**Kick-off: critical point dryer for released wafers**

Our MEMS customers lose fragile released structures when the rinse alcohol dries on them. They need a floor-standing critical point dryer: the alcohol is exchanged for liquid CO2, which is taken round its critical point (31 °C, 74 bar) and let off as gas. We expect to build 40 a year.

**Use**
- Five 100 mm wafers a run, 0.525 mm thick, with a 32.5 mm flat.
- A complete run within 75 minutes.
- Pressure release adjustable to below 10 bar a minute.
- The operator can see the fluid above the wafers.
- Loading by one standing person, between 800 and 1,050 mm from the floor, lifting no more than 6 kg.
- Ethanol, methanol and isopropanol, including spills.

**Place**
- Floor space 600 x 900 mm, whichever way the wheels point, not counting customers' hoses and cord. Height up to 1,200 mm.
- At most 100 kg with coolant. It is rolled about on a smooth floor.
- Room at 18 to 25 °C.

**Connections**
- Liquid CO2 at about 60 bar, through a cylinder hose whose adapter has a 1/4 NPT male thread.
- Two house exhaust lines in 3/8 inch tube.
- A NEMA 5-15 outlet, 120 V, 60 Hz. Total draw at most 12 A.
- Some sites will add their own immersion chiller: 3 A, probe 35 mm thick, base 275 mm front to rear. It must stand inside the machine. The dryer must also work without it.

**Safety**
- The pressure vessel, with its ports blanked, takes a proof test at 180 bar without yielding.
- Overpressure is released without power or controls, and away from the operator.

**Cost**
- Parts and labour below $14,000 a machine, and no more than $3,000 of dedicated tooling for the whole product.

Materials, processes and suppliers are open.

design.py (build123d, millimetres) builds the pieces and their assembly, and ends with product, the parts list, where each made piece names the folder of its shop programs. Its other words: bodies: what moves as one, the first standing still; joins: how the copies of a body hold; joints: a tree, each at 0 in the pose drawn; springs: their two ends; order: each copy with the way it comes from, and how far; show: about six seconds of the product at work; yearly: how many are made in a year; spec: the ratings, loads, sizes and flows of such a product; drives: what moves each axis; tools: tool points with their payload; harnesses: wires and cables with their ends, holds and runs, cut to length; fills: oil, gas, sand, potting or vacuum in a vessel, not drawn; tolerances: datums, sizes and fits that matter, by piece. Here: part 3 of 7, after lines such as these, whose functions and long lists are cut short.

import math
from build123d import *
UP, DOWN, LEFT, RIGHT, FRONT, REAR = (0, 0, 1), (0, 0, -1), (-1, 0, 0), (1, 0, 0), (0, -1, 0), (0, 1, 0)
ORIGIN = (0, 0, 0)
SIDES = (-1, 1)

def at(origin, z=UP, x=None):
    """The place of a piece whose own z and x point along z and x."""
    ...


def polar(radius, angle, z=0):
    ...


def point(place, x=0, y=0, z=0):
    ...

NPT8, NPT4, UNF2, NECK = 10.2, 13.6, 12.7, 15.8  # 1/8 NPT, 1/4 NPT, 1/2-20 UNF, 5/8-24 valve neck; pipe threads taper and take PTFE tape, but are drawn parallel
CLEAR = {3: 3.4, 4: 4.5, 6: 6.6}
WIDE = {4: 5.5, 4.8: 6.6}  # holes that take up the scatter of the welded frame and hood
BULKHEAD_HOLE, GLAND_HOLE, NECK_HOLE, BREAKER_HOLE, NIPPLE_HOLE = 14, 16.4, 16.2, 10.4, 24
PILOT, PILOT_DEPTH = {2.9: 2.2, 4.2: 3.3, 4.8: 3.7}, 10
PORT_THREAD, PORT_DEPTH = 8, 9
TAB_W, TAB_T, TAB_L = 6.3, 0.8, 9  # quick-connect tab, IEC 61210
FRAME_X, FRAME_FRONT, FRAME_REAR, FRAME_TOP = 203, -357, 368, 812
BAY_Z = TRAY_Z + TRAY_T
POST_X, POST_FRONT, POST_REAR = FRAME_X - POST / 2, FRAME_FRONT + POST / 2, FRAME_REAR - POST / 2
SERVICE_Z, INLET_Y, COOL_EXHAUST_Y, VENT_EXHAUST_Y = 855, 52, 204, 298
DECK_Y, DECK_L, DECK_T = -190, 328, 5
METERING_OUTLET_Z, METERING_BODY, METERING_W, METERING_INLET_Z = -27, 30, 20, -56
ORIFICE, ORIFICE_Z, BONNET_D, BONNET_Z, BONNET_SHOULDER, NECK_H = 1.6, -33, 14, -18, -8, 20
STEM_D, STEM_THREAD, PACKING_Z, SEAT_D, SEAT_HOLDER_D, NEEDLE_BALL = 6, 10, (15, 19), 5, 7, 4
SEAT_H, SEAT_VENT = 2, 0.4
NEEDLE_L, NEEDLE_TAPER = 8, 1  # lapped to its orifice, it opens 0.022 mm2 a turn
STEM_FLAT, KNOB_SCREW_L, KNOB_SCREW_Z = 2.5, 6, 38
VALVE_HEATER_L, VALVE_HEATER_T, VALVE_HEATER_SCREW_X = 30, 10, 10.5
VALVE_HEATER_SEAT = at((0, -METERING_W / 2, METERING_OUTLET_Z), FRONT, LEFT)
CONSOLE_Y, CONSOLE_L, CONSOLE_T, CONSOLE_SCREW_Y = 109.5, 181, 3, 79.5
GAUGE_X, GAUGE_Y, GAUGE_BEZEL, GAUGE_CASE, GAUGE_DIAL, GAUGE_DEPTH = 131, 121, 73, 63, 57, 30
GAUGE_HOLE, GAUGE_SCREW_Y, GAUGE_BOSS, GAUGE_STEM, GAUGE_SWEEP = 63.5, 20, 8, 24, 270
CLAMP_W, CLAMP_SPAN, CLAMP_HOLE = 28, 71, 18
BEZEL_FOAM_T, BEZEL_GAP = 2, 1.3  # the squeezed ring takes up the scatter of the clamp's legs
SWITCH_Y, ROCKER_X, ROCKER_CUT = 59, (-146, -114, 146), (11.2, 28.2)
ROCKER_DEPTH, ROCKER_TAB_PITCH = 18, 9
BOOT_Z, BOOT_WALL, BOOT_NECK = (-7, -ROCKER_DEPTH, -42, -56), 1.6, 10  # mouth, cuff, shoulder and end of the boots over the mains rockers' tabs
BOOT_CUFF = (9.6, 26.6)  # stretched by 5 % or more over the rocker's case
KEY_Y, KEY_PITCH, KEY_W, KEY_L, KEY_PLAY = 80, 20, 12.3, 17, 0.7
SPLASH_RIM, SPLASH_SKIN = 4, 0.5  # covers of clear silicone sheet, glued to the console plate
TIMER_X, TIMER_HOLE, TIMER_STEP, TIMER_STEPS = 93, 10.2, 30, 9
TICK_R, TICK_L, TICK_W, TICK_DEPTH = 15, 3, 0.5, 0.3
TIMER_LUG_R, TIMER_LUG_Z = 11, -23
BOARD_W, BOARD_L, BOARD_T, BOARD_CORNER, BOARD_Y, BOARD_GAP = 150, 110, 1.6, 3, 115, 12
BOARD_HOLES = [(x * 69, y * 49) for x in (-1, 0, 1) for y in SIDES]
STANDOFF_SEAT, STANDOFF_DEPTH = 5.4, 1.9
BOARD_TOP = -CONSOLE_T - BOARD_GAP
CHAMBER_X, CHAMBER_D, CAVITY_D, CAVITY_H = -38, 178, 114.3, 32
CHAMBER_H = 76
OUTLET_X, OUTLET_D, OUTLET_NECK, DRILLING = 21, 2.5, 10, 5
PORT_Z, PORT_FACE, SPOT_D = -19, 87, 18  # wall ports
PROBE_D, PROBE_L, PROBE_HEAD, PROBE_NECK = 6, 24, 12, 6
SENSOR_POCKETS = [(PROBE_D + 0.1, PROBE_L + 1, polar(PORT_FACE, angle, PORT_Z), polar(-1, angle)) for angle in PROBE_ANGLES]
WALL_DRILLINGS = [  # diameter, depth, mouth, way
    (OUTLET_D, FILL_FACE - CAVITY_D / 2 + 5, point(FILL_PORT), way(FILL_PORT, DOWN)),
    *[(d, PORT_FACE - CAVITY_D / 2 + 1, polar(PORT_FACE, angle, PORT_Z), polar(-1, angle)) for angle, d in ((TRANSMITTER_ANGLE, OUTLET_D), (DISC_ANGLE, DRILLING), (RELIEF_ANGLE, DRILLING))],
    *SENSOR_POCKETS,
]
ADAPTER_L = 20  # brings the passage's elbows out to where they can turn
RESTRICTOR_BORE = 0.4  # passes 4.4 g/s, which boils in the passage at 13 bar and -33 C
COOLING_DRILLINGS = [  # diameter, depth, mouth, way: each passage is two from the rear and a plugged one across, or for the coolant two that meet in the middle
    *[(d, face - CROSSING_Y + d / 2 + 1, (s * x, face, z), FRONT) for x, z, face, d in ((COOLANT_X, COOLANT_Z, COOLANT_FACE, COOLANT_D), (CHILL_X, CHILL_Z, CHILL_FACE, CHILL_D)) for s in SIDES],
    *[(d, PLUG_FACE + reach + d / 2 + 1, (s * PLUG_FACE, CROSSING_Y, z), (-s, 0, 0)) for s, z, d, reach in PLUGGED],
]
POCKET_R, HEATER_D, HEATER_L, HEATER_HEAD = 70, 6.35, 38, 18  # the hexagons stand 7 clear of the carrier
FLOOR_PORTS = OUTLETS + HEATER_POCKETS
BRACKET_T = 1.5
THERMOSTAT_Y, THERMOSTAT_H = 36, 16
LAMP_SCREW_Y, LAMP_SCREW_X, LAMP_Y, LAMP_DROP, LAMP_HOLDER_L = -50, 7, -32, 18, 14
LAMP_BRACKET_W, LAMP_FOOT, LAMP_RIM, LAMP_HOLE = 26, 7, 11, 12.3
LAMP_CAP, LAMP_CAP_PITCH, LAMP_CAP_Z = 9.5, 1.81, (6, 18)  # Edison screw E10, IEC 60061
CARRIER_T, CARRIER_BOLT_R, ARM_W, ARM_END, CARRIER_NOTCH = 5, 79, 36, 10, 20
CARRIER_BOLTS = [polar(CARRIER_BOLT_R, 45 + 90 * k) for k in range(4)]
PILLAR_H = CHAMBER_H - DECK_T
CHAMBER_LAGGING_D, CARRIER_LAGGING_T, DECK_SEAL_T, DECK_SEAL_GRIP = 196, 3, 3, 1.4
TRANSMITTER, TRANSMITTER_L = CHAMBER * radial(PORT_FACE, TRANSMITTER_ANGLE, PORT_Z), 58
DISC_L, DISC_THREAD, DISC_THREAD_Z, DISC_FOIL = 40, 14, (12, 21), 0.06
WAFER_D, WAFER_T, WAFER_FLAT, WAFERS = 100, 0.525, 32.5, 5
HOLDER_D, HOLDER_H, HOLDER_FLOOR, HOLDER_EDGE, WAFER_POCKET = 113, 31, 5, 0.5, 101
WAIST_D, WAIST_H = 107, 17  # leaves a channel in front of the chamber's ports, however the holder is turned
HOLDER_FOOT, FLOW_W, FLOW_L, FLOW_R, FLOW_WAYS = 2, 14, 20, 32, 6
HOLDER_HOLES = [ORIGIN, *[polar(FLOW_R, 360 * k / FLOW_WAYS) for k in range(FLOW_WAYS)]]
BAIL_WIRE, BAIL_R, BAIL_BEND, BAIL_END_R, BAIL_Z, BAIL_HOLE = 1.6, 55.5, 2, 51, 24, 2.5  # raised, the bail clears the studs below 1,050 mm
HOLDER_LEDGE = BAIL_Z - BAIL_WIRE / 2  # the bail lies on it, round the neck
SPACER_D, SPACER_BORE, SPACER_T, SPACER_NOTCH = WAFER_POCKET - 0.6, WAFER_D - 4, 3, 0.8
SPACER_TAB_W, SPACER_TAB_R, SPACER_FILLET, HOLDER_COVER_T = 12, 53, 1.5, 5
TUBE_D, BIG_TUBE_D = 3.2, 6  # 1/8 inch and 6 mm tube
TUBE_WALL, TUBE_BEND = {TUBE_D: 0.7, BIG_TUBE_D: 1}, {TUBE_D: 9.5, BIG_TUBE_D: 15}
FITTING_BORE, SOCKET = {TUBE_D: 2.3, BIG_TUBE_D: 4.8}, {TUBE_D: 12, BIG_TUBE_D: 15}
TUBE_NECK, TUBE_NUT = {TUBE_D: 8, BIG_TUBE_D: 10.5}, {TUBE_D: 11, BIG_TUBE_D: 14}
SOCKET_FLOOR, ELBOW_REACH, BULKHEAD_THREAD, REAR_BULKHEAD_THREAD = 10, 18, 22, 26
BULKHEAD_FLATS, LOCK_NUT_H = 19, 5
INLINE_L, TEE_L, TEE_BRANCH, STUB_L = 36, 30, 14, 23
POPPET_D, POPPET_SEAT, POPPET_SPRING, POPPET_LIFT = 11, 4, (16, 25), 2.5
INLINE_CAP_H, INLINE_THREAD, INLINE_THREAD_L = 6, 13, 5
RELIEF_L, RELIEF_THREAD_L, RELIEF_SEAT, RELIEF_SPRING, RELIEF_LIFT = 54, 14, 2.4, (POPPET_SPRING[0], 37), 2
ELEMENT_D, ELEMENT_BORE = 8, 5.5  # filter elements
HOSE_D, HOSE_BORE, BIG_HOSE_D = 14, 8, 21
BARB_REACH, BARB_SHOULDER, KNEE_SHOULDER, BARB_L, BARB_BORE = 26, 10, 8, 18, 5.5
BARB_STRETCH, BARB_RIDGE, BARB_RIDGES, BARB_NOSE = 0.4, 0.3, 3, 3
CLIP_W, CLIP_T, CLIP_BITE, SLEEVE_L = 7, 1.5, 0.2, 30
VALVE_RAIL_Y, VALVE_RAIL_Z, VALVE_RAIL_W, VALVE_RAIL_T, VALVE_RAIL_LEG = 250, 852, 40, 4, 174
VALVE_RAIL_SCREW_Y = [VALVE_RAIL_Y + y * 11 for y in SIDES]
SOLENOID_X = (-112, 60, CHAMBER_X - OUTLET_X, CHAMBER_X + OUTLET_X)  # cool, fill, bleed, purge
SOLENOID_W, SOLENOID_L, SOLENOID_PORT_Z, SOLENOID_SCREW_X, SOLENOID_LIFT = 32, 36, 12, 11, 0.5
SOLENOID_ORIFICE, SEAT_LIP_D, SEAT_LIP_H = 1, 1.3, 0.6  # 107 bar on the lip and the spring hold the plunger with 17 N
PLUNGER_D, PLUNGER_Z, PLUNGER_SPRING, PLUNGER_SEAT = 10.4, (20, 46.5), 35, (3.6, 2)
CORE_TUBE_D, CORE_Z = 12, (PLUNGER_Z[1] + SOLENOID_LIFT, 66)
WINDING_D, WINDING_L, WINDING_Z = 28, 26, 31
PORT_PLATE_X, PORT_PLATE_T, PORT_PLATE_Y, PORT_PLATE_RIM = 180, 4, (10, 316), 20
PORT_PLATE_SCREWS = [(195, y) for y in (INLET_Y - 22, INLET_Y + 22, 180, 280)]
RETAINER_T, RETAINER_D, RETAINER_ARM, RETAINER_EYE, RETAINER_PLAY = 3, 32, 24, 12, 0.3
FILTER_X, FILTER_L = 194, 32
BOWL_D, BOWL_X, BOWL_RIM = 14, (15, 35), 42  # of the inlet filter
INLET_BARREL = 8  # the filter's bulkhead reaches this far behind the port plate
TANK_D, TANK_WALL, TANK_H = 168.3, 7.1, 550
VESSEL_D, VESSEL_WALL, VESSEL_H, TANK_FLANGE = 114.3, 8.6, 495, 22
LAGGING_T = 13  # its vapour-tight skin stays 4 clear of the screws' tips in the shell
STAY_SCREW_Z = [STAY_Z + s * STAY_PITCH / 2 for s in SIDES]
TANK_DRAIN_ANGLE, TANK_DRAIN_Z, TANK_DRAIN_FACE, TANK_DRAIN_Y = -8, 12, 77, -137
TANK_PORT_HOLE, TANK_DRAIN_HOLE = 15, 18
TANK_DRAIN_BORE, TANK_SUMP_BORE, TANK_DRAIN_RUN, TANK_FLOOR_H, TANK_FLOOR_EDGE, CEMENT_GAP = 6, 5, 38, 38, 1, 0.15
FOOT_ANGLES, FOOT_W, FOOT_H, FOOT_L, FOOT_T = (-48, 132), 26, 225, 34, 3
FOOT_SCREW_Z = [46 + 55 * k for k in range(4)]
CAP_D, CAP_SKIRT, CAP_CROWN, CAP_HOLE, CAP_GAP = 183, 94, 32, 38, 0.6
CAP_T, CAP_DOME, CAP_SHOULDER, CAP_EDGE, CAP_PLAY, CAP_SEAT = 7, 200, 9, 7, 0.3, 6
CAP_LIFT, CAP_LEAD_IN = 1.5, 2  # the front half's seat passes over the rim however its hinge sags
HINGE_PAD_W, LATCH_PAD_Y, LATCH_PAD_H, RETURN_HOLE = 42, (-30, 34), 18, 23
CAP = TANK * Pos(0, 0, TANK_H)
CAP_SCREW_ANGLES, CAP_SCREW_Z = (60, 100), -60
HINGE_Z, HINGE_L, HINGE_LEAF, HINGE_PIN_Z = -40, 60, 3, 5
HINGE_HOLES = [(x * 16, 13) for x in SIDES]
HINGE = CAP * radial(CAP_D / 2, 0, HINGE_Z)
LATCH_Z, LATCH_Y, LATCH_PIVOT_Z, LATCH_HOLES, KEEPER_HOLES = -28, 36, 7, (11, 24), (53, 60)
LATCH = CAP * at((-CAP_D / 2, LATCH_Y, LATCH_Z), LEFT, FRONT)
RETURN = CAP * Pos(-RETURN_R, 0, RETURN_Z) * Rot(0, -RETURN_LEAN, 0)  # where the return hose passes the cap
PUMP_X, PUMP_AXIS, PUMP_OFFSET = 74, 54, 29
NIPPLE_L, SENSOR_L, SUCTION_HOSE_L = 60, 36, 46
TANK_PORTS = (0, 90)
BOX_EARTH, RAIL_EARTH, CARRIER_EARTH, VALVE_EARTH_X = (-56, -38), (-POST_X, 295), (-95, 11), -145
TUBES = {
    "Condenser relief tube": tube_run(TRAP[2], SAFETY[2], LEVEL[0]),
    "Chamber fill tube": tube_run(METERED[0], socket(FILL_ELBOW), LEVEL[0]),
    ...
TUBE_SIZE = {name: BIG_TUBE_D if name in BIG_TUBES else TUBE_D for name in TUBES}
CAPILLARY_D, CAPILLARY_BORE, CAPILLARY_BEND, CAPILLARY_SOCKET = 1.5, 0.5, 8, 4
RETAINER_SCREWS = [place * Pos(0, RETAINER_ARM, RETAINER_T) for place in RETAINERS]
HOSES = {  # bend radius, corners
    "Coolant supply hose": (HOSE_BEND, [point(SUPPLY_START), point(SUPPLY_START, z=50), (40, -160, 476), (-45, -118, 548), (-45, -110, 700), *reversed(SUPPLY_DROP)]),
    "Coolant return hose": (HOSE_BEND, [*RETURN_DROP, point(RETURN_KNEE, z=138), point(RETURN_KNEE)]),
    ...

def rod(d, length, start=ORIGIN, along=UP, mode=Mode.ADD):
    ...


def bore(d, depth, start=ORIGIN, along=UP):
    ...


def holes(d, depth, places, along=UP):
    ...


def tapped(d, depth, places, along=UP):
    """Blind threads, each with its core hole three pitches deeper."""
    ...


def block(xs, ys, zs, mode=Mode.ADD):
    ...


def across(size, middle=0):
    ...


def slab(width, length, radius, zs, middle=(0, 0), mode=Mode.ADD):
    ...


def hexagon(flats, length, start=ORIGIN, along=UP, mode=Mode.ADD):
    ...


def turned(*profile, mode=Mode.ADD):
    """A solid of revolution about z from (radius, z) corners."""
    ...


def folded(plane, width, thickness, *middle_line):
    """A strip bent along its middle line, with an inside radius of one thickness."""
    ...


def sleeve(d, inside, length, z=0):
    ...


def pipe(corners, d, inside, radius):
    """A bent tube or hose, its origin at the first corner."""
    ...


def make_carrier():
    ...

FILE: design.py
def make_chamber_lagging():
    """Keeps frost off the chamber's wall, its underside and the carrier."""
    underside = -CHAMBER_H
    with BuildPart() as part:
        rod(CHAMBER_LAGGING_D, PILLAR_H - DECK_SEAL_T + CARRIER_T + CARRIER_LAGGING_T, (0, 0, -DECK_T - DECK_SEAL_T), DOWN)
        for drilling in WALL_DRILLINGS + COOLING_DRILLINGS:
            *_, mouth, along = drilling
            bore(SPOT_D if drilling in SENSOR_POCKETS else SPOT_D + 8, 40, mouth, -Vector(along))
        bore(CHAMBER_D, CHAMBER_H, ORIGIN, DOWN)
        with Locations((0, 0, underside)):
            add(make_carrier(), mode=Mode.SUBTRACT)
        holes(CARRIER_NOTCH, 2 * CARRIER_T, [(x, y, underside) for x, y, *_ in (ORIGIN, (0, THERMOSTAT_Y), CARRIER_EARTH, *FLOOR_PORTS, *CARRIER_BOLTS)], DOWN)
        block(across(LAMP_BRACKET_W), (LAMP_SCREW_Y - LAMP_FOOT, LAMP_Y), (underside, underside - 2 * CARRIER_T), Mode.SUBTRACT)
    return part.part


def make_deck_seal():
    """Shuts the gap round the chamber against spilt alcohol."""
    return sleeve(CHAMBER_LAGGING_D, CHAMBER_D - DECK_SEAL_GRIP, DECK_SEAL_T)


def make_wafer_holder():
    r, waist = HOLDER_D / 2, WAIST_D / 2
    with BuildPart() as part:
        turned((0, 0), (waist, 0), (waist, WAIST_H), (r, WAIST_H + r - waist), (r, HOLDER_LEDGE), (waist, HOLDER_LEDGE), (waist, HOLDER_H), (0, HOLDER_H))
        rims = part.edges().filter_by(GeomType.CIRCLE).sort_by(Axis.Z)
        chamfer([rims[0], rims[-1]], HOLDER_EDGE)
        bore(WAFER_POCKET, HOLDER_H, (0, 0, HOLDER_FLOOR))  # wafer pocket 101
        bore(WAFER_POCKET, HOLDER_FOOT)
        holes(FLOW_W, HOLDER_FLOOR, HOLDER_HOLES)
        with Locations((0, 0, HOLDER_FLOOR)), PolarLocations(r, FLOW_WAYS):
            Box(FLOW_L, FLOW_W, HOLDER_H, align=(Align.CENTER, Align.CENTER, Align.MIN), mode=Mode.SUBTRACT)
        with PolarLocations(r, FLOW_WAYS):  # drains through the foot
            Box(FLOW_L, FLOW_W, 2 * HOLDER_FOOT, mode=Mode.SUBTRACT)
        bore(BAIL_HOLE, HOLDER_D, (0, -r, BAIL_Z), REAR)
    return part.part


def bail_path():
    """A half hoop whose ends turn in along the y axis."""
    turn = 90 - math.degrees(math.asin(BAIL_BEND / (BAIL_R - BAIL_BEND)))
    knee = polar(BAIL_R - BAIL_BEND, turn)[1]
    with BuildLine() as path:
        Line((0, -BAIL_END_R), (0, -knee))
        TangentArc((0, -knee), polar(BAIL_R, -turn), tangent=FRONT)
        CenterArc(ORIGIN, BAIL_R, -turn, 2 * turn)
        TangentArc(polar(BAIL_R, turn), (0, knee), tangent=polar(1, turn + 90))
        Line((0, knee), (0, BAIL_END_R))
    return path.wire()


def make_holder_handle():
    """A wire bail, sprung into the holder's neck: it folds up to lift the holder, and lies outside the pocket."""
    with BuildPart() as part:
        with BuildSketch(Plane.XZ.offset(BAIL_END_R)):
            Circle(BAIL_WIRE / 2)
        sweep(path=bail_path())
    return part.part


def make_spacer_ring():
    """Alike on both faces; its tabs keep its notches in front of the holder's slots."""
    with BuildPart() as part:
        with BuildSketch() as outline:
            Circle(SPACER_D / 2)
            Rectangle(2 * SPACER_TAB_R, SPACER_TAB_W)
            fillet([corner for corner in outline.vertices() if abs(corner.X) < SPACER_D / 2], SPACER_FILLET)
            Circle(SPACER_BORE / 2, mode=Mode.SUBTRACT)
        extrude(amount=SPACER_T)
        with Locations(ORIGIN, (0, 0, SPACER_T)), PolarLocations(WAFER_D / 2, FLOW_WAYS):
            Box(FLOW_L, FLOW_W, 2 * SPACER_NOTCH, mode=Mode.SUBTRACT)
    return part.part


def make_holder_cover():
    """Shields the top wafer and weighs the stack down."""
    with BuildPart() as part:
        rod(SPACER_D, HOLDER_COVER_T)
    return part.part


def make_wafer():
    flat = math.sqrt(WAFER_D**2 - WAFER_FLAT**2) / 2
    with BuildPart() as part:
        rod(WAFER_D, WAFER_T)
        block(across(WAFER_D), (-WAFER_D, -flat), (0, WAFER_T), Mode.SUBTRACT)
    return part.part


def make_lamp_bracket():
    mid = BRACKET_T / 2
    with BuildPart() as part:
        folded(Plane.YZ, LAMP_BRACKET_W, BRACKET_T, (LAMP_SCREW_Y - LAMP_FOOT, -mid), (LAMP_Y - mid, -mid), (LAMP_Y - mid, -LAMP_DROP - LAMP_RIM))
        holes(CLEAR[4], BRACKET_T, [(x * LAMP_SCREW_X, LAMP_SCREW_Y) for x in SIDES], DOWN)
        bore(LAMP_HOLE, BRACKET_T, (0, LAMP_Y, -LAMP_DROP), FRONT)
    return part.part


def make_lamp_holder():
    with BuildPart() as part:
        rod(15, LAMP_HOLDER_L, (0, 0, -BRACKET_T), DOWN)
        rod(12, 19.5, (0, 0, -BRACKET_T))
        bore(LAMP_CAP, 12, (0, 0, LAMP_CAP_Z[0]))
    return part.part


def make_lamp():
    with BuildPart() as part:
        rod(11, 20, (0, 0, 19))
        fillet(part.edges().sort_by(Axis.Z)[-1], 5)
        rod(LAMP_CAP, 13, (0, 0, LAMP_CAP_Z[0]))
    return part.part


def male_end(flats=12, high=6, d=NPT8):
    """A pipe thread below z = 0 and its hexagon above."""
    rod(d, PORT_THREAD, ORIGIN, DOWN)
    hexagon(flats, high)


def pocket_probe(d, length, head):
    with BuildPart() as part:
        male_end(high=head - PROBE_NECK)
        rod(d, length, ORIGIN, DOWN)
        rod(7, head)
    return part.part


def make_cartridge_heater():
    return pocket_probe(HEATER_D, HEATER_L, HEATER_HEAD)


def make_temperature_probe():
    return pocket_probe(PROBE_D, PROBE_L, PROBE_HEAD)


def make_thermometer_bulb():
    with BuildPart() as part:
        add(make_temperature_probe())
        bore(CAPILLARY_D, CAPILLARY_SOCKET, (0, 0, PROBE_HEAD), DOWN)
    return part.part


def make_thermostat():
    with BuildPart() as part:
        rod(4, 6, ORIGIN, DOWN)
        hexagon(17, 4)
        rod(16, THERMOSTAT_H)
    return part.part


def make_pressure_transmitter():
    with BuildPart() as part:
        male_end(high=4)
        hexagon(22, 10, (0, 0, 4))
        rod(21, 36, (0, 0, 14))
        rod(9, TRANSMITTER_L)
        bore(3, 16, (0, 0, -PORT_THREAD))
    return part.part


def make_disc_union():
    with BuildPart() as part:
        male_end(high=4)
        hexagon(17, 6, (0, 0, 4))
        rod(DISC_THREAD, 11, (0, 0, 10))
        bore(5, 30, (0, 0, -PORT_THREAD))
    return part.part


def make_bursting_disc():
    dome = [(0, 23.5), (2, 23.3), (3.5, 23)]
    with BuildPart() as part:
        turned(*[(r, z - DISC_FOIL) for r, z in dome], (3.5, 22), (6.5, 22), (6.5, 23), *reversed(dome))
    return part.part


def make_disc_holder():
    with BuildPart() as part:
        hexagon(19, DISC_L - DISC_THREAD_Z[0], (0, 0, DISC_L), DOWN)
        bore(DISC_THREAD, 11, (0, 0, DISC_THREAD_Z[0]))
        bore(NPT8, PORT_DEPTH, (0, 0, DISC_L), DOWN)
        bore(7, DISC_L)
    return part.part


# Valves and fittings

def tube_nut(mouth, inward, tube=TUBE_D):
    """A twin-ferrule end."""
    rod(TUBE_NECK[tube], SOCKET[tube] + 4, mouth, inward)
    hexagon(TUBE_NUT[tube], SOCKET[tube] - 2, Vector(mouth) + Vector(inward), inward)
    bore(tube, SOCKET[tube], mouth, inward)


def tube_leg(reach, tube=TUBE_D):
    leg = SOCKET_FLOOR + SOCKET[tube]
    tube_nut((leg, 0, reach), LEFT, tube)
    bore(FITTING_BORE[tube], leg, (0, 0, reach), RIGHT)


def barb(start, along, hose_bore=HOSE_BORE):
    """A ridged hose tail, larger than the hose's bore."""
    r, pitch, upright = (hose_bore + BARB_STRETCH) / 2, (BARB_L - BARB_NOSE) / (BARB_RIDGES + 1), (Align.CENTER, Align.CENTER, Align.MIN)
    rod(2 * r, pitch, start, along)
    with Locations(*[at(start, along) * Pos(0, 0, pitch * (k + 1)) for k in range(BARB_RIDGES)]):
        Cone(r + BARB_RIDGE, r, pitch, align=upright)
    with Locations(at(start, along) * Pos(0, 0, BARB_L - BARB_NOSE)):
        Cone(r, r - 0.8, BARB_NOSE, align=upright)


def elbow(d, thread, flats, tube=None):
    """A male elbow for a tube of this size, or else with a barb."""
    reach = ELBOW_REACH if tube else BARB_REACH
    with BuildPart() as part:
        rod(d, thread, ORIGIN, DOWN)
        hexagon(flats, 5)
        rod(10, reach)
        slab(12, 11, 2, across(12, reach))
        if tube:
            rod(TUBE_NECK[tube], SOCKET_FLOOR, (0, 0, reach), RIGHT)
            tube_leg(reach, tube)
        else:
            rod(10.5, BARB_SHOULDER, (0, 0, reach), RIGHT)
            barb((BARB_SHOULDER, 0, reach), RIGHT)
            bore(BARB_BORE, BARB_SHOULDER + BARB_L, (0, 0, reach), RIGHT)
        bore(4 if tube == TUBE_D else 6, thread + reach + 3, (0, 0, -thread))
    return part.part


def make_tube_elbow():
    return elbow(NPT8, PORT_THREAD, 12, TUBE_D)


def make_large_elbow():
    return elbow(NPT8, PORT_THREAD, 12, BIG_TUBE_D)


def make_hose_elbow():
    return elbow(NPT8, PORT_THREAD, 12)


def make_tube_bulkhead():
    return elbow(NPT4, BULKHEAD_THREAD, BULKHEAD_FLATS, TUBE_D)


def make_rear_bulkhead():
    return elbow(NPT4, REAR_BULKHEAD_THREAD, BULKHEAD_FLATS, BIG_TUBE_D)


def make_hose_bulkhead():
    return elbow(NPT4, BULKHEAD_THREAD, BULKHEAD_FLATS)


def make_inlet_bulkhead():
    """Screwed into the filter on the bench; the two then pass the hood's slot without turning."""
    neck = FILTER_X - PORT_PLATE_X
    with BuildPart() as part:
        rod(NECK, INLET_BARREL + PORT_PLATE_T, (0, 0, -PORT_PLATE_T))
        hexagon(BULKHEAD_FLATS, neck - PORT_PLATE_T, (0, 0, -neck))
        rod(NPT4, PORT_THREAD, (0, 0, -neck), DOWN)
        bore(NPT8, PORT_DEPTH, (0, 0, INLET_BARREL), DOWN)
        bore(4.5, INLET_BARREL + neck + PORT_THREAD, (0, 0, INLET_BARREL), DOWN)
    return part.part


def tube_connector(tube):
    leg = SOCKET_FLOOR + SOCKET[tube]
    with BuildPart() as part:
        male_end()
        tube_nut((0, 0, leg), DOWN, tube)
        bore(FITTING_BORE[tube], PORT_THREAD + leg, (0, 0, -PORT_THREAD))
    return part.part


def make_tube_stub():
    with BuildPart() as part:
        male_end()
        rod(BIG_TUBE_D, STUB_L)
        bore(BIG_TUBE_D - 2 * TUBE_WALL[BIG_TUBE_D], PORT_THREAD + STUB_L, (0, 0, -PORT_THREAD))
    return part.part


def make_union_elbow():
    with BuildPart() as part:
        slab(12, 11, 2, across(12, SOCKET_FLOOR))
        tube_nut((0, 0, -SOCKET[BIG_TUBE_D]), UP, BIG_TUBE_D)
        rod(TUBE_NECK[BIG_TUBE_D], SOCKET_FLOOR, (0, 0, SOCKET_FLOOR), RIGHT)
        tube_leg(SOCKET_FLOOR, BIG_TUBE_D)
        bore(DRILLING, SOCKET_FLOOR + 3)
    return part.part


def make_hose_knee():
    with BuildPart() as part:
        slab(12, 12, 2, across(12))
        for leg in (DOWN, RIGHT):
            rod(10.5, KNEE_SHOULDER, ORIGIN, leg)
            barb(Vector(leg) * KNEE_SHOULDER, leg)
        for leg in (DOWN, RIGHT):
            bore(BARB_BORE, KNEE_SHOULDER + BARB_L, ORIGIN, leg)
        Sphere(3, mode=Mode.SUBTRACT)
    return part.part


def make_hose_barb():
    with BuildPart() as part:
        male_end(high=BARB_SHOULDER)
        barb((0, 0, BARB_SHOULDER), UP)
        bore(BARB_BORE, PORT_THREAD + BARB_SHOULDER + BARB_L, (0, 0, -PORT_THREAD))
    return part.part


def make_port_plug():
    with BuildPart() as part:
        male_end(high=5)
    return part.part


def pipe_adapter(orifice, length=ADAPTER_L):
    with BuildPart() as part:
        male_end(14, length)
        bore(NPT8, PORT_DEPTH, (0, 0, length), DOWN)
        bore(4, PORT_THREAD + length - PORT_DEPTH - 1.5, (0, 0, -PORT_THREAD))
        bore(orifice, length)
    return part.part


def make_cool_restrictor():
    """The liquid CO2 loses its pressure here, at the chamber's wall."""
    return pipe_adapter(RESTRICTOR_BORE)


def inline_body(length, flats, thread=INLINE_THREAD_L, seat=4):
    """The barrel of an inline valve or filter: male 1/8 NPT, the seat, and a thread for its cap."""
    rim = (0, 0, length - INLINE_CAP_H)
    with BuildPart() as part:
        male_end(high=2)
        hexagon(flats, rim[2] - 2, rim, DOWN)
        bore(INLINE_THREAD, thread, rim, DOWN)
        bore(POPPET_D + 0.1, length, (0, 0, POPPET_SEAT))
        bore(4, PORT_THREAD, ORIGIN, DOWN)
        bore(seat, length)
    return part.part


def inline_cap(length, flats):
    """The barrel's other end, with a female 1/8 NPT."""
    top = (0, 0, length)
    with BuildPart() as part:
        hexagon(flats, INLINE_CAP_H, top, DOWN)
        rod(INLINE_THREAD, INLINE_CAP_H + INLINE_THREAD_L, top, DOWN)
        bore(NPT8, PORT_DEPTH, top, DOWN)
        bore(4, length)
    return part.part


def street_tee():
    with BuildPart() as part:
        male_end(high=2)
        hexagon(14, TEE_L - 2, (0, 0, 2))
        bore(NPT8, PORT_DEPTH, (0, 0, TEE_L), DOWN)
        bore(4, PORT_THREAD + TEE_L, (0, 0, -PORT_THREAD))
        tube_leg(TEE_BRANCH)
    return part.part


def filter_element(length):
    """A cup with its mouth on the outlet; the cap bears on the two lugs of its closed end."""
    with BuildPart() as part:
        rod(ELEMENT_D, length)
        bore(ELEMENT_BORE, length - 5)
        block(across(5), across(ELEMENT_D), (length - 3.5, length), Mode.SUBTRACT)
        with Locations((0, 0, 3)), PolarLocations(ELEMENT_D / 2, 3):
            Box(4, 3, length - 10, align=(Align.CENTER, Align.CENTER, Align.MIN), mode=Mode.SUBTRACT)
    return part.part


def make_relief_adjuster():
    with BuildPart() as part:
        rod(INLINE_THREAD, 4, (0, 0, RELIEF_SPRING[1]))
        hexagon(4, 4, (0, 0, RELIEF_SPRING[1]), mode=Mode.SUBTRACT)
    return part.part


def poppet(seat=4):
    """Forward flow lifts its nose off the seat and leaves through its hollow skirt."""
    top, r = POPPET_SPRING[0], seat / 2
    with BuildPart() as part:
        turned((0, POPPET_SEAT - 0.5), (r - 0.5, POPPET_SEAT - 0.5), (3, POPPET_SEAT + 3 - r), (3, top - 5), (POPPET_D / 2, top - 5), (POPPET_D / 2, top), (0, top))
        bore(4, 9, (0, 0, top), DOWN)
        bore(3.5, POPPET_D, (-POPPET_D / 2, 0, top - 7.5), RIGHT)
    return part.part


def make_inlet_filter():
    """The CO2 enters the bowl round the element and leaves from inside it."""
    middle, feed = FILTER_L / 2, FILTER_L - PORT_DEPTH - 1.3
    with BuildPart() as part:
        slab(28, 26, 4, (0, FILTER_L))
        hexagon(25, 12, (14, 0, middle), RIGHT)
        rod(20, BOWL_RIM, (0, 0, middle), RIGHT)
        bore(BOWL_D, BOWL_RIM, (BOWL_X[0], 0, middle), RIGHT)
        bore(NPT4, PORT_DEPTH, (0, 0, FILTER_L), DOWN)
        bore(4.5, PORT_DEPTH, (0, 0, feed - 2))
        bore(4, BOWL_X[0] + 4, (0, 0, feed), RIGHT)
        bore(4.5, BOWL_X[0], (0, 0, middle), RIGHT)
        bore(4.5, middle + 2)
        bore(NPT4, PORT_DEPTH)
    return part.part


def make_inlet_filter_cap():
    with BuildPart() as part:
        rod(BOWL_D, BOWL_RIM - BOWL_X[1], (0, 0, BOWL_X[1]))
        rod(22, 3, (0, 0, BOWL_RIM))
        hexagon(17, 11, (0, 0, BOWL_RIM))  # its spanner passes the hood's slot
    return part.part


def make_inlet_adapter():
    with BuildPart() as part:
        male_end(19, 7, NPT4)
        rod(15, 40)
        hexagon(24, 20, (0, 0, 13))
        bore(4.5, 48, (0, 0, -PORT_THREAD))
    return part.part


def make_exhaust_connector():
    with BuildPart() as part:
        hexagon(19, 12)
        rod(14, 27)
        hexagon(17.5, 11, (0, 0, 15))
        bore(NPT4, PORT_DEPTH)
        bore(7, 27)
        bore(9.6, 14, (0, 0, 27), DOWN)  # 3/8 inch tube
    return part.part


def thin_nut(d, flats, high):
    with BuildPart() as part:
        hexagon(flats, high)
        bore(d, high)
    return part.part

def make_metering_body():
    with BuildPart() as part:
        slab(METERING_BODY, METERING_W, 2, (-40, BONNET_SHOULDER))
        tube_nut((0, 0, METERING_INLET_Z), UP)
        bore(FITTING_BORE[TUBE_D], 20, (0, 0, ORIFICE_Z - 1.5), DOWN)
        bore(ORIFICE, 2, (0, 0, ORIFICE_Z), DOWN)
        bore(STEM_THREAD + 0.4, 20, (0, 0, ORIFICE_Z))
        bore(BONNET_D, 20, (0, 0, BONNET_Z))
        bore(NPT8, PORT_THREAD + 0.5, (METERING_BODY / 2, 0, METERING_OUTLET_Z), LEFT)
        bore(4, METERING_BODY / 2, (0, 0, METERING_OUTLET_Z), RIGHT)
        bore(4, 7, point(VALVE_HEATER_SEAT, VALVE_HEATER_SCREW_X), REAR)
    return part.part


def make_metering_bonnet():
    with BuildPart() as part:
        rod(BONNET_D, -BONNET_Z, ORIGIN, DOWN)
        hexagon(19, -BONNET_SHOULDER, ORIGIN, DOWN)
        rod(NECK, NECK_H)
        bore(STEM_THREAD, 28, (0, 0, BONNET_Z))  # the stem stops under its end at 20 turns
        bore(STEM_D + 0.1, NECK_H)
        bore(STEM_THREAD, NECK_H, (0, 0, PACKING_Z[0]))
    return part.part


def make_metering_stem():
    """Hollow below, for the spring and ball that let the needle give in its orifice."""
    with BuildPart() as part:
        rod(STEM_THREAD, 23, (0, 0, 10))
        rod(STEM_D, 64.5, (0, 0, 10))
        bore(SEAT_HOLDER_D, 15)
        bore(NEEDLE_BALL + 0.1, 30)
        block(across(STEM_D), (-STEM_D, -STEM_FLAT), (67.5, 74.5), Mode.SUBTRACT)
    return part.part


def make_metering_seat_holder():
    with BuildPart() as part:
        rod(SEAT_HOLDER_D, 14.5, (0, 0, 0.5))
        bore(SEAT_D, SEAT_H)
        bore(ORIFICE + 0.1, 11)
        bore(NEEDLE_BALL + 0.1, 4, (0, 0, 11))
    return part.part


def make_metering_seat():
    """Stops the stem. Its face is grooved, so that liquid shut in ahead of the valve lifts the needle and escapes."""
    with BuildPart() as part:
        add(sleeve(SEAT_D, ORIFICE, SEAT_H))
        block(across(SEAT_D), across(SEAT_VENT), (0, SEAT_VENT), Mode.SUBTRACT)
    return part.part


def make_metering_needle():
    shank, head, nose = ORIFICE / 2, NEEDLE_BALL / 2, 0.3
    tip = shank - (NEEDLE_L - nose) * math.tan(math.radians(NEEDLE_TAPER / 2))
    with BuildPart() as part:
        turned((0, -NEEDLE_L), (tip - nose, -NEEDLE_L), (tip, nose - NEEDLE_L), (shank, 0), (shank, 11), (head, 11), (head, 12.5), (0, 12.5))
    return part.part


def make_metering_ball():
    with BuildPart() as part:
        with Locations((0, 0, 12.5 + NEEDLE_BALL / 2)):
            Sphere(NEEDLE_BALL / 2)
    return part.part


def make_metering_barrel():
    with BuildPart() as part:
        turned((NECK / 2, 9), (8.7, 9), (9.4, 12), (9.4, 32), (3.5, 32), (3.5, NECK_H), (NECK / 2, NECK_H))  # also the packing nut
        with Locations(*[(0, 9.4, 14 + 2 * k) for k in range(8)]):  # scale of turns
            Box(4, 0.6, 0.4, mode=Mode.SUBTRACT)
    return part.part


def make_metering_knob():
    with BuildPart() as part:
        turned((9.5, 19), (10, 19), (11, 25), (11, 43.2), (10.2, 44), (8.8, 44), (8.8, 43), (3, 43), (3, 34), (9.5, 34))
        with Locations((0, 0, 20.5)), PolarLocations(10.5, 10):  # scale of tenths
            Box(1.2, 0.4, 3, mode=Mode.SUBTRACT)
        with Locations((0, 0, 36)), PolarLocations(11.2, 24):
            Box(0.9, 0.9, 16, rotation=(0, 0, 45), mode=Mode.SUBTRACT)
        bore(3, 12, (0, 0, KNOB_SCREW_Z), FRONT)
    return part.part


def make_metering_knob_cap():
    with BuildPart() as part:
        rod(17.6, 1.2, (0, 0, 43))
    return part.part


def make_solenoid_body():
    seat, floor, lip = PLUNGER_Z[0], PLUNGER_Z[0] - SEAT_LIP_H, SEAT_LIP_D / 2
    with BuildPart() as part:
        slab(SOLENOID_W, SOLENOID_L, 3, (0, 24))
        rod(24, 3, (0, 0, 24))
        rod(CORE_TUBE_D, CORE_Z[0])
        for y in SIDES:
            bore(NPT8, PORT_DEPTH, (0, y * SOLENOID_L / 2, SOLENOID_PORT_Z), (0, -y, 0))
            bore(4, 7, (y * SOLENOID_SCREW_X, 0, 0))
        turned((0, seat), (lip, seat), (lip + SEAT_LIP_H, floor), (8.5, floor), (8.5, 24), (0, 24), mode=Mode.SUBTRACT)  # gallery round the seat's lip
        bore(PLUNGER_D + 0.2, PLUNGER_Z[1] - PLUNGER_Z[0] + SOLENOID_LIFT, (0, 0, PLUNGER_Z[0]))
        bore(4, 6, (0, 4.5, SOLENOID_PORT_Z), REAR)
        bore(3, 9, (0, 6.5, SOLENOID_PORT_Z))
        bore(4, 12, (0, 2, SOLENOID_PORT_Z), FRONT)
        bore(3, 6, (0, 0, SOLENOID_PORT_Z))
        bore(SOLENOID_ORIFICE, 9, (0, 0, SOLENOID_PORT_Z))
    return part.part


def make_solenoid_core():
    """The fixed pole, of magnetic stainless steel like the plunger; it closes the non-magnetic tube."""
    with BuildPart() as part:
        rod(CORE_TUBE_D, CORE_Z[1] - CORE_Z[0], (0, 0, CORE_Z[0]))
        hexagon(15, 4, (0, 0, 61))
    return part.part


def make_solenoid_coil():
    with BuildPart() as part:
        rod(34, 34, (0, 0, 27))
        fillet(part.edges().filter_by(GeomType.CIRCLE), 2)
        block(across(14), (-22, 0), (42, 54))
        bore(CORE_TUBE_D, 34, (0, 0, 27))
        bore(WINDING_D, WINDING_L, (0, 0, WINDING_Z))
    return part.part


def make_solenoid_plunger():
    nose, top = PLUNGER_Z
    with BuildPart() as part:
        turned((0, nose + 0.3), (2.5, nose + 0.3), (PLUNGER_D / 2, nose + 3), (PLUNGER_D / 2, top), (0, top))
        bore(*PLUNGER_SEAT, (0, 0, nose))
        bore(4.7, top - PLUNGER_SPRING, (0, 0, PLUNGER_SPRING))
    return part.part


def make_solenoid_seat():
    with BuildPart() as part:
        rod(*PLUNGER_SEAT, (0, 0, PLUNGER_Z[0]))
    return part.part


def make_valve_heater():
    with BuildPart() as part:
        slab(VALVE_HEATER_L, 20, 2, (0, VALVE_HEATER_T))
        bore(CLEAR[4], VALVE_HEATER_T, (VALVE_HEATER_SCREW_X, 0, 0))
    return part.part


def make_valve_rail():
    top, foot = -VALVE_RAIL_T / 2, FRAME_TOP - VALVE_RAIL_Z
    left = [(-FRAME_X + 1, foot - top), (-VALVE_RAIL_LEG, foot - top), (-VALVE_RAIL_LEG, top)]
    with BuildPart() as part:
        folded(Plane.XZ, VALVE_RAIL_W, VALVE_RAIL_T, *left, *[(-x, z) for x, z in reversed(left)])
        holes(CLEAR[4], VALVE_RAIL_T, [(x + s * SOLENOID_SCREW_X, 0) for x in SOLENOID_X for s in SIDES], DOWN)
        holes(WIDE[4], VALVE_RAIL_T, [(x * POST_X, y - VALVE_RAIL_Y, foot) for x in SIDES for y in VALVE_RAIL_SCREW_Y])
        holes(4, VALVE_RAIL_T, [(VALVE_EARTH_X, 0)], DOWN)
    return part.part


def make_port_plate():
    (front, rear), mid, port_z = PORT_PLATE_Y, PORT_PLATE_T / 2, SERVICE_Z - FRAME_TOP
    with BuildPart() as part:
        folded(Plane.XZ.offset(-(front + rear) / 2), rear - front, PORT_PLATE_T, (FRAME_X - 1, mid), (PORT_PLATE_X + mid, mid), (PORT_PLATE_X + mid, port_z + PORT_PLATE_RIM))
        block((PORT_PLATE_X, FRAME_X), across(VALVE_RAIL_W + 4, VALVE_RAIL_Y), (0, 12), Mode.SUBTRACT)
        holes(BULKHEAD_HOLE, PORT_PLATE_T, [(PORT_PLATE_X, y, port_z) for y in (COOL_EXHAUST_Y, VENT_EXHAUST_Y)], RIGHT)
        bore(NECK_HOLE, PORT_PLATE_T, (PORT_PLATE_X, INLET_Y, port_z), RIGHT)
        holes(4, PORT_PLATE_T, [(PORT_PLATE_X, y, z - FRAME_TOP) for _, y, z in map(point, RETAINER_SCREWS)], RIGHT)
        holes(CLEAR[4], PORT_PLATE_T, PORT_PLATE_SCREWS)
    return part.part


def make_bulkhead_retainer():
    """Takes the place of a back-up spanner: it keeps a bulkhead from turning in the port plate."""
    with BuildPart() as part:
        with BuildSketch():
            Circle(RETAINER_D / 2)
            with Locations((0, RETAINER_ARM / 2)):
                SlotCenterToCenter(RETAINER_ARM, RETAINER_EYE, rotation=90)
        extrude(amount=RETAINER_T)
        hexagon(BULKHEAD_FLATS + RETAINER_PLAY, RETAINER_T, mode=Mode.SUBTRACT)
        bore(CLEAR[4], RETAINER_T, (0, RETAINER_ARM, 0))
    return part.part


def bent_tube(name):
    d = TUBE_SIZE[name]
    return pipe(TUBES[name], d, d - 2 * TUBE_WALL[d], TUBE_BEND[d])


def make_condenser_relief_tube():
    return bent_tube("Condenser relief tube")


def make_disc_tube():
    return bent_tube("Disc tube")


def make_sump_tube():
    return bent_tube("Sump tube")


def make_relief_tube():
    return bent_tube("Relief tube")


def make_chamber_fill_tube():
    return bent_tube("Chamber fill tube")


def make_bleed_exhaust_tube():
    return bent_tube("Bleed exhaust tube")


def make_purge_exhaust_tube():
    return bent_tube("Purge exhaust tube")


def make_purge_tube():
    return bent_tube("Purge tube")


def make_bleed_tube():
    return bent_tube("Bleed tube")


def make_link_tube():
    return bent_tube("Link tube")


def make_fill_tube():
    return bent_tube("Fill tube")


def make_cool_tube():
    return bent_tube("Cool tube")


def make_gauge_tube():
    return bent_tube("Gauge tube")


def make_supply_tube():
    return bent_tube("Supply tube")


def make_bleed_feed_tube():
    return bent_tube("Bleed feed tube")


def make_purge_feed_tube():
    return bent_tube("Purge feed tube")


def make_cool_exhaust_tube():
    return bent_tube("Cool exhaust tube")


def hose(name):
    radius, corners = HOSES[name]
    return pipe(corners, HOSE_D, HOSE_BORE, radius)


def hose_clip(d):
    with BuildPart() as part:
        Cylinder(d / 2 - CLIP_BITE + CLIP_T, CLIP_W)
        block((d / 2, d / 2 + 4.2), across(0.6 * d), across(CLIP_W))
        Hole(d / 2 - CLIP_BITE)
    return part.part


def tie(d, width):
    with BuildPart() as part:
        Cylinder(d / 2 + 1, width)
        block((d / 2, d / 2 + 5), across(6), across(width + 2))
        Hole(d / 2)
    return part.part


# Console instruments

def gauge_case(for_tube):
    r, dial = GAUGE_BEZEL / 2, GAUGE_DIAL / 2
    with BuildPart() as part:
        turned((0, -GAUGE_DEPTH), (GAUGE_CASE / 2, -GAUGE_DEPTH), (GAUGE_CASE / 2, 0), (r, 0), (r, 3), (r - 2.5, 6), (dial + 1, 6), (dial - 0.8, 4.5), (dial - 0.8, 4), (dial, 4), (dial, 2), (dial - 0.8, 2), (dial - 0.8, -2), (dial, -2), (dial, -3), (0, -3))
        bore(2.1, 8, (0, 0, -3), DOWN)
        holes(4, 8, [(0, y * GAUGE_SCREW_Y, -GAUGE_DEPTH) for y in SIDES])
        hexagon(14, GAUGE_BOSS, (0, 0, -GAUGE_DEPTH), DOWN)
        if for_tube:
            tube_nut((0, 0, -GAUGE_DEPTH - GAUGE_STEM), UP)
            bore(FITTING_BORE[TUBE_D], GAUGE_STEM + 6, (0, 0, -GAUGE_DEPTH - GAUGE_STEM))
        else:
            bore(CAPILLARY_D, CAPILLARY_SOCKET, (0, 0, -GAUGE_DEPTH - GAUGE_BOSS))
    return part.part


def gauge_dial(divisions):
    with BuildPart() as part:
        rod(GAUGE_DIAL, 1, (0, 0, -3))
        bore(3, 1, (0, 0, -3))
        with BuildSketch(Plane.XY.offset(-2)):
            for k in range(2 * divisions + 1):
                with PolarLocations(GAUGE_DIAL / 2 - 2, 1, 90 + GAUGE_SWEEP * (k / divisions - 1) / 2):
                    Rectangle(2.5 if k % 2 else 4.5, 0.6, align=(Align.MAX, Align.CENTER))
        extrude(amount=-TICK_DEPTH, mode=Mode.SUBTRACT)
    return part.part


def make_gauge_hand():
    with BuildPart() as part:
        with BuildSketch(Plane.XY.offset(-1)):
            Polygon((-1.8, -12), (1.8, -12), (0.3, 24), (-0.3, 24), align=None)
            Circle(3)
        extrude(amount=0.6)
        rod(4.5, 1.6, (0, 0, -1))  # hub
        rod(2, 9.9, (0, 0, -1), DOWN)
    return part.part


def make_gauge_glass():
    with BuildPart() as part:
        rod(GAUGE_DIAL, 2, (0, 0, 2))
    return part.part


def make_gauge_clamp():
    leg, foot, back = CLAMP_SPAN / 2, -BEZEL_GAP - CONSOLE_T, -GAUGE_DEPTH - BRACKET_T / 2
    with BuildPart() as part:
        folded(Plane.YZ, CLAMP_W, BRACKET_T, (-leg, foot), (-leg, back), (leg, back), (leg, foot))
        bore(CLAMP_HOLE, BRACKET_T, (0, 0, -GAUGE_DEPTH), DOWN)
        holes(CLEAR[4], BRACKET_T, [(0, y * GAUGE_SCREW_Y, -GAUGE_DEPTH) for y in SIDES], DOWN)
    return part.part


def make_rocker_case():
    width, length = ROCKER_CUT[0] - 0.2, ROCKER_CUT[1] - 0.2
    with BuildPart() as part:
        slab(14.5, 31, 1, (0, 2))
        block(across(width), across(length), (-ROCKER_DEPTH, 0))
        block(across(6), across(length + 1.2), (-CONSOLE_T - 2, -CONSOLE_T))  # snap catches
        block(across(9), across(22), (-6, 2), Mode.SUBTRACT)
        for k in (-1, 0, 1):
            block(across(TAB_W), across(TAB_T, k * ROCKER_TAB_PITCH), (-ROCKER_DEPTH - TAB_L, -ROCKER_DEPTH))
    return part.part


def make_rocker_boot():
    with BuildPart() as part:
        for wall, mode in ((2 * BOOT_WALL, Mode.ADD), (0, Mode.SUBTRACT)):
            for z, (width, length) in zip(BOOT_Z, (BOOT_CUFF, BOOT_CUFF, ROCKER_CUT, (BOOT_NECK, BOOT_NECK))):
                with BuildSketch(Plane.XY.offset(z)):
                    Rectangle(width + wall, length + wall)
            loft(ruled=True, mode=mode)
    return part.part


def splash_cover(width, length, high):
    """A frame of clear silicone with a thin skin, through which the switches are pressed."""
    with BuildPart() as part:
        slab(width + 2 * SPLASH_RIM, length + 2 * SPLASH_RIM, 3, (0, high + SPLASH_SKIN))
        slab(width, length, 1, (0, high), mode=Mode.SUBTRACT)
    return part.part


def make_rocker():
    with BuildPart() as part:
        with BuildSketch(Plane.YZ):
            Polygon((-9, -1.5), (9, -1.5), (10, 2.5), (0, 3.2), (-9.5, 6), align=None)
        extrude(amount=4.45, both=True)
    return part.part


def make_key_base():
    with BuildPart() as part:
        block(across(KEY_W), across(KEY_L), (BOARD_TOP, BOARD_TOP + 8))
        block(across(5.1), across(5.1), (BOARD_TOP + 2, BOARD_TOP + 8), Mode.SUBTRACT)
    return part.part


def make_key_cap():
    with BuildPart() as part:
        slab(KEY_W, KEY_L, 0.8, (BOARD_TOP + 9, 2))
        chamfer(part.edges().group_by(Axis.Z)[-1], 0.5)
        block(across(5), across(5), (BOARD_TOP + 3, BOARD_TOP + 9))
        with Locations((0, 5, 1.6)):  # lamp
            Sphere(1.6)
    return part.part


def make_timer_switch():
    with BuildPart() as part:
        rod(26, 14, (0, 0, -CONSOLE_T), DOWN)
        rod(10, 7, (0, 0, -CONSOLE_T))
        bore(6.1, 14, (0, 0, 4), DOWN)
        with Locations((0, 0, TIMER_LUG_Z)), PolarLocations(TIMER_LUG_R, TIMER_STEPS + 1):
            Box(0.5, 2.4, 6, align=(Align.CENTER, Align.CENTER, Align.MIN))
    return part.part


def make_timer_shaft():
    with BuildPart() as part:
        rod(6, 25, (0, 0, -10))
        block(across(6), (-3, -1.5), (6, 15), Mode.SUBTRACT)
    return part.part


def make_timer_knob():
    grip = (6 - 0.02) / 2  # pushed onto the flatted shaft
    with BuildPart() as part:
        turned((9, 0.8), (11.5, 0.8), (11.5, 3.5), (7, 7), (6, 19), (5, 19), (5, 18), (0, 18), (0, 15), (grip, 15), (grip, 6.5), (4, 4.5), (7, 4.5), (9, 3))
        block(across(6), (-3, -1.5), (6.5, 15))
        block(across(1.6), (5, 10.5), (4.5, 8))
    return part.part


def make_timer_knob_cap():
    with BuildPart() as part:
        rod(10, 1.2, (0, 0, 18))
    return part.part


def make_control_board():
    with BuildPart() as part:
        slab(BOARD_W, BOARD_L, BOARD_CORNER, (0, BOARD_T))
        holes(3.2, BOARD_T, BOARD_HOLES)
    return part.part


def make_board_standoff():
    with BuildPart() as part:
        rod(STANDOFF_SEAT + 0.1, STANDOFF_DEPTH - 0.2)
        rod(6.4, BOARD_GAP, ORIGIN, DOWN)
        bore(3, 8, (0, 0, -BOARD_GAP))
    return part.part


# Coolant tank and pump

def wall_hole(d, outside, wall, angle, z):
    bore(d, wall + 2, polar(outside / 2, angle, z), polar(-1, angle))


def make_tank_shell():
    with BuildPart() as part:
        add(sleeve(TANK_D, TANK_D - 2 * TANK_WALL, TANK_H))
        screws = [(angle, z) for angle in FOOT_ANGLES for z in FOOT_SCREW_Z] + [(180, z - BAY_Z) for z in STAY_SCREW_Z] + [(angle, TANK_H + CAP_SCREW_Z) for angle in CAP_SCREW_ANGLES]
        for angle, z in screws:
            wall_hole(PILOT[4.2], TANK_D, TANK_WALL, angle, z)
        for angle in TANK_PORTS:
            wall_hole(TANK_PORT_HOLE, TANK_D, TANK_WALL, angle, PUMP_AXIS)
        wall_hole(TANK_DRAIN_HOLE, TANK_D, TANK_WALL, TANK_DRAIN_ANGLE, TANK_DRAIN_Z)
    return part.part


def make_tank_vessel():
    with BuildPart() as part:
        add(sleeve(VESSEL_D, VESSEL_D - 2 * VESSEL_WALL, VESSEL_H, TANK_FLANGE))
        for angle in TANK_PORTS:
            wall_hole(NPT4, VESSEL_D, VESSEL_WALL, angle, PUMP_AXIS)  # 1/4 NPT
    return part.part


def make_tank_floor():
    with BuildPart() as part:
        for inside, high in ((TANK_D - 2 * TANK_WALL, TANK_FLANGE), (VESSEL_D - 2 * VESSEL_WALL, TANK_FLOOR_H)):
            rod(inside - 2 * CEMENT_GAP, high)
            chamfer(part.edges().sort_by(Axis.Z)[-1], TANK_FLOOR_EDGE)
        face, inward = polar(TANK_DRAIN_FACE, TANK_DRAIN_ANGLE, TANK_DRAIN_Z), polar(-1, TANK_DRAIN_ANGLE)
        tapped(NPT8, PORT_DEPTH, [face], inward)  # 1/8 NPT
        bore(TANK_DRAIN_BORE, TANK_DRAIN_RUN + TANK_DRAIN_BORE, face, inward)
        bore(TANK_SUMP_BORE, TANK_FLOOR_H, polar(TANK_DRAIN_FACE - TANK_DRAIN_RUN, TANK_DRAIN_ANGLE, TANK_DRAIN_Z))
    return part.part


def make_tank_lagging():
    with BuildPart() as part:
        add(sleeve(VESSEL_D + 2 * LAGGING_T, VESSEL_D, VESSEL_H, TANK_FLANGE))
        for angle in TANK_PORTS:
            wall_hole(TANK_PORT_HOLE, VESSEL_D + 2 * LAGGING_T, LAGGING_T, angle, PUMP_AXIS)
    return part.part


def make_tank_nipple():
    with BuildPart() as part:
        rod(NPT4, PORT_THREAD, ORIGIN, DOWN)
        rod(HOSE_D, NIPPLE_L - BARB_L)
        barb((0, 0, NIPPLE_L - BARB_L), UP, HOSE_D)
        hexagon(17, 6, (0, 0, 29))
        bore(9, NIPPLE_L + PORT_THREAD, (0, 0, -PORT_THREAD))
    return part.part


def make_tank_sensor():
    with BuildPart() as part:
        rod(4, 24, ORIGIN, DOWN)
        rod(NPT4, PORT_THREAD, ORIGIN, DOWN)
        rod(14, 29)
        hexagon(17, 7, (0, 0, SENSOR_L), DOWN)
    return part.part


def cap_half(side):
    """Half of the tank's cap: -1 the front, 1 the rear; z = 0 on the shell's rim."""
    r, socket_r, hole_r = CAP_D / 2, TANK_D / 2 + CAP_PLAY, CAP_HOLE / 2
    seat_r, seat_z, local = socket_r - CAP_SEAT, CAP_LIFT if side < 0 else 0, CAP.inverse()
    with BuildPart() as part:
        with BuildSketch(Plane.XZ) as half:
            with BuildLine():
                Polyline((seat_r, CAP_T), (seat_r, seat_z + CAP_LEAD_IN), (seat_r + CAP_LEAD_IN, seat_z), (socket_r, seat_z), (socket_r, -CAP_SKIRT), (r, -CAP_SKIRT), (r, CAP_SHOULDER))
                RadiusArc((r, CAP_SHOULDER), (hole_r, CAP_CROWN), -CAP_DOME)
                Line((hole_r, CAP_CROWN), (hole_r, CAP_CROWN - CAP_T))
                RadiusArc((hole_r, CAP_CROWN - CAP_T), (seat_r, CAP_T), CAP_DOME - CAP_T)
            make_face()
            fillet(half.vertices().group_by(Axis.X)[-1].sort_by(Axis.Y)[-1], CAP_EDGE)
        revolve(axis=Axis.Z)
        block((r - CAP_T, r), across(HINGE_PAD_W), across(HINGE_L, HINGE_Z))
        block((-r, CAP_T - r), LATCH_PAD_Y, across(LATCH_PAD_H, LATCH_Z))
        with Locations(local * RETURN):
            Cylinder(RETURN_HOLE / 2, 5 * CAP_T, mode=Mode.SUBTRACT)
        holes(PILOT[2.9], PILOT_DEPTH, [point(local * HINGE, x, s * y) for x, y in HINGE_HOLES for s in SIDES], LEFT)
        holes(PILOT[2.9], 2 * CAP_T, [point(local * LATCH, x) for x in LATCH_HOLES + KEEPER_HOLES], RIGHT)
        for angle in CAP_SCREW_ANGLES:
            wall_hole(CLEAR[4], CAP_D, r - socket_r, angle, CAP_SCREW_Z)
        split(bisect_by=Plane((0, side * CAP_GAP / 2, 0), z_dir=(0, side, 0)))
    return part.part


def make_cap_front():
    return cap_half(-1)


def make_cap_rear():
    return cap_half(1)


def hinge_leaf(side):
    """One leaf of the cap's hinge: 1 has the outer knuckles and the pin, -1 the middle knuckle."""
    third = HINGE_L / 3
    with BuildPart() as part:
        slab(HINGE_L, 15, 2, (0, HINGE_LEAF), (0, side * 13))
        for x in (-third, third) if side > 0 else (0,):
            rod(9, third - 0.2, (x - third / 2 + 0.1, 0, HINGE_PIN_Z), RIGHT)
            block(across(third - 0.2, x), (side, side * 8), (0.6, HINGE_LEAF))
        rod(4 if side > 0 else 4.1, HINGE_L - 1, (0.5 - HINGE_L / 2, 0, HINGE_PIN_Z), RIGHT, Mode.ADD if side > 0 else Mode.SUBTRACT)
        holes(3.2, HINGE_LEAF, [(x, side * y) for x, y in HINGE_HOLES])
    return part.part


def make_latch_base():
    with BuildPart() as part:
        block((-3, 29), across(10), (0, 1))
        block((-3, 3), across(10), (0, LATCH_PIVOT_Z))
        rod(6, 10, (0, -5, LATCH_PIVOT_Z), REAR)
        rod(2.5, 14, (0, -7, LATCH_PIVOT_Z), REAR)
        holes(3.2, 1, [(x, 0) for x in LATCH_HOLES])
    return part.part
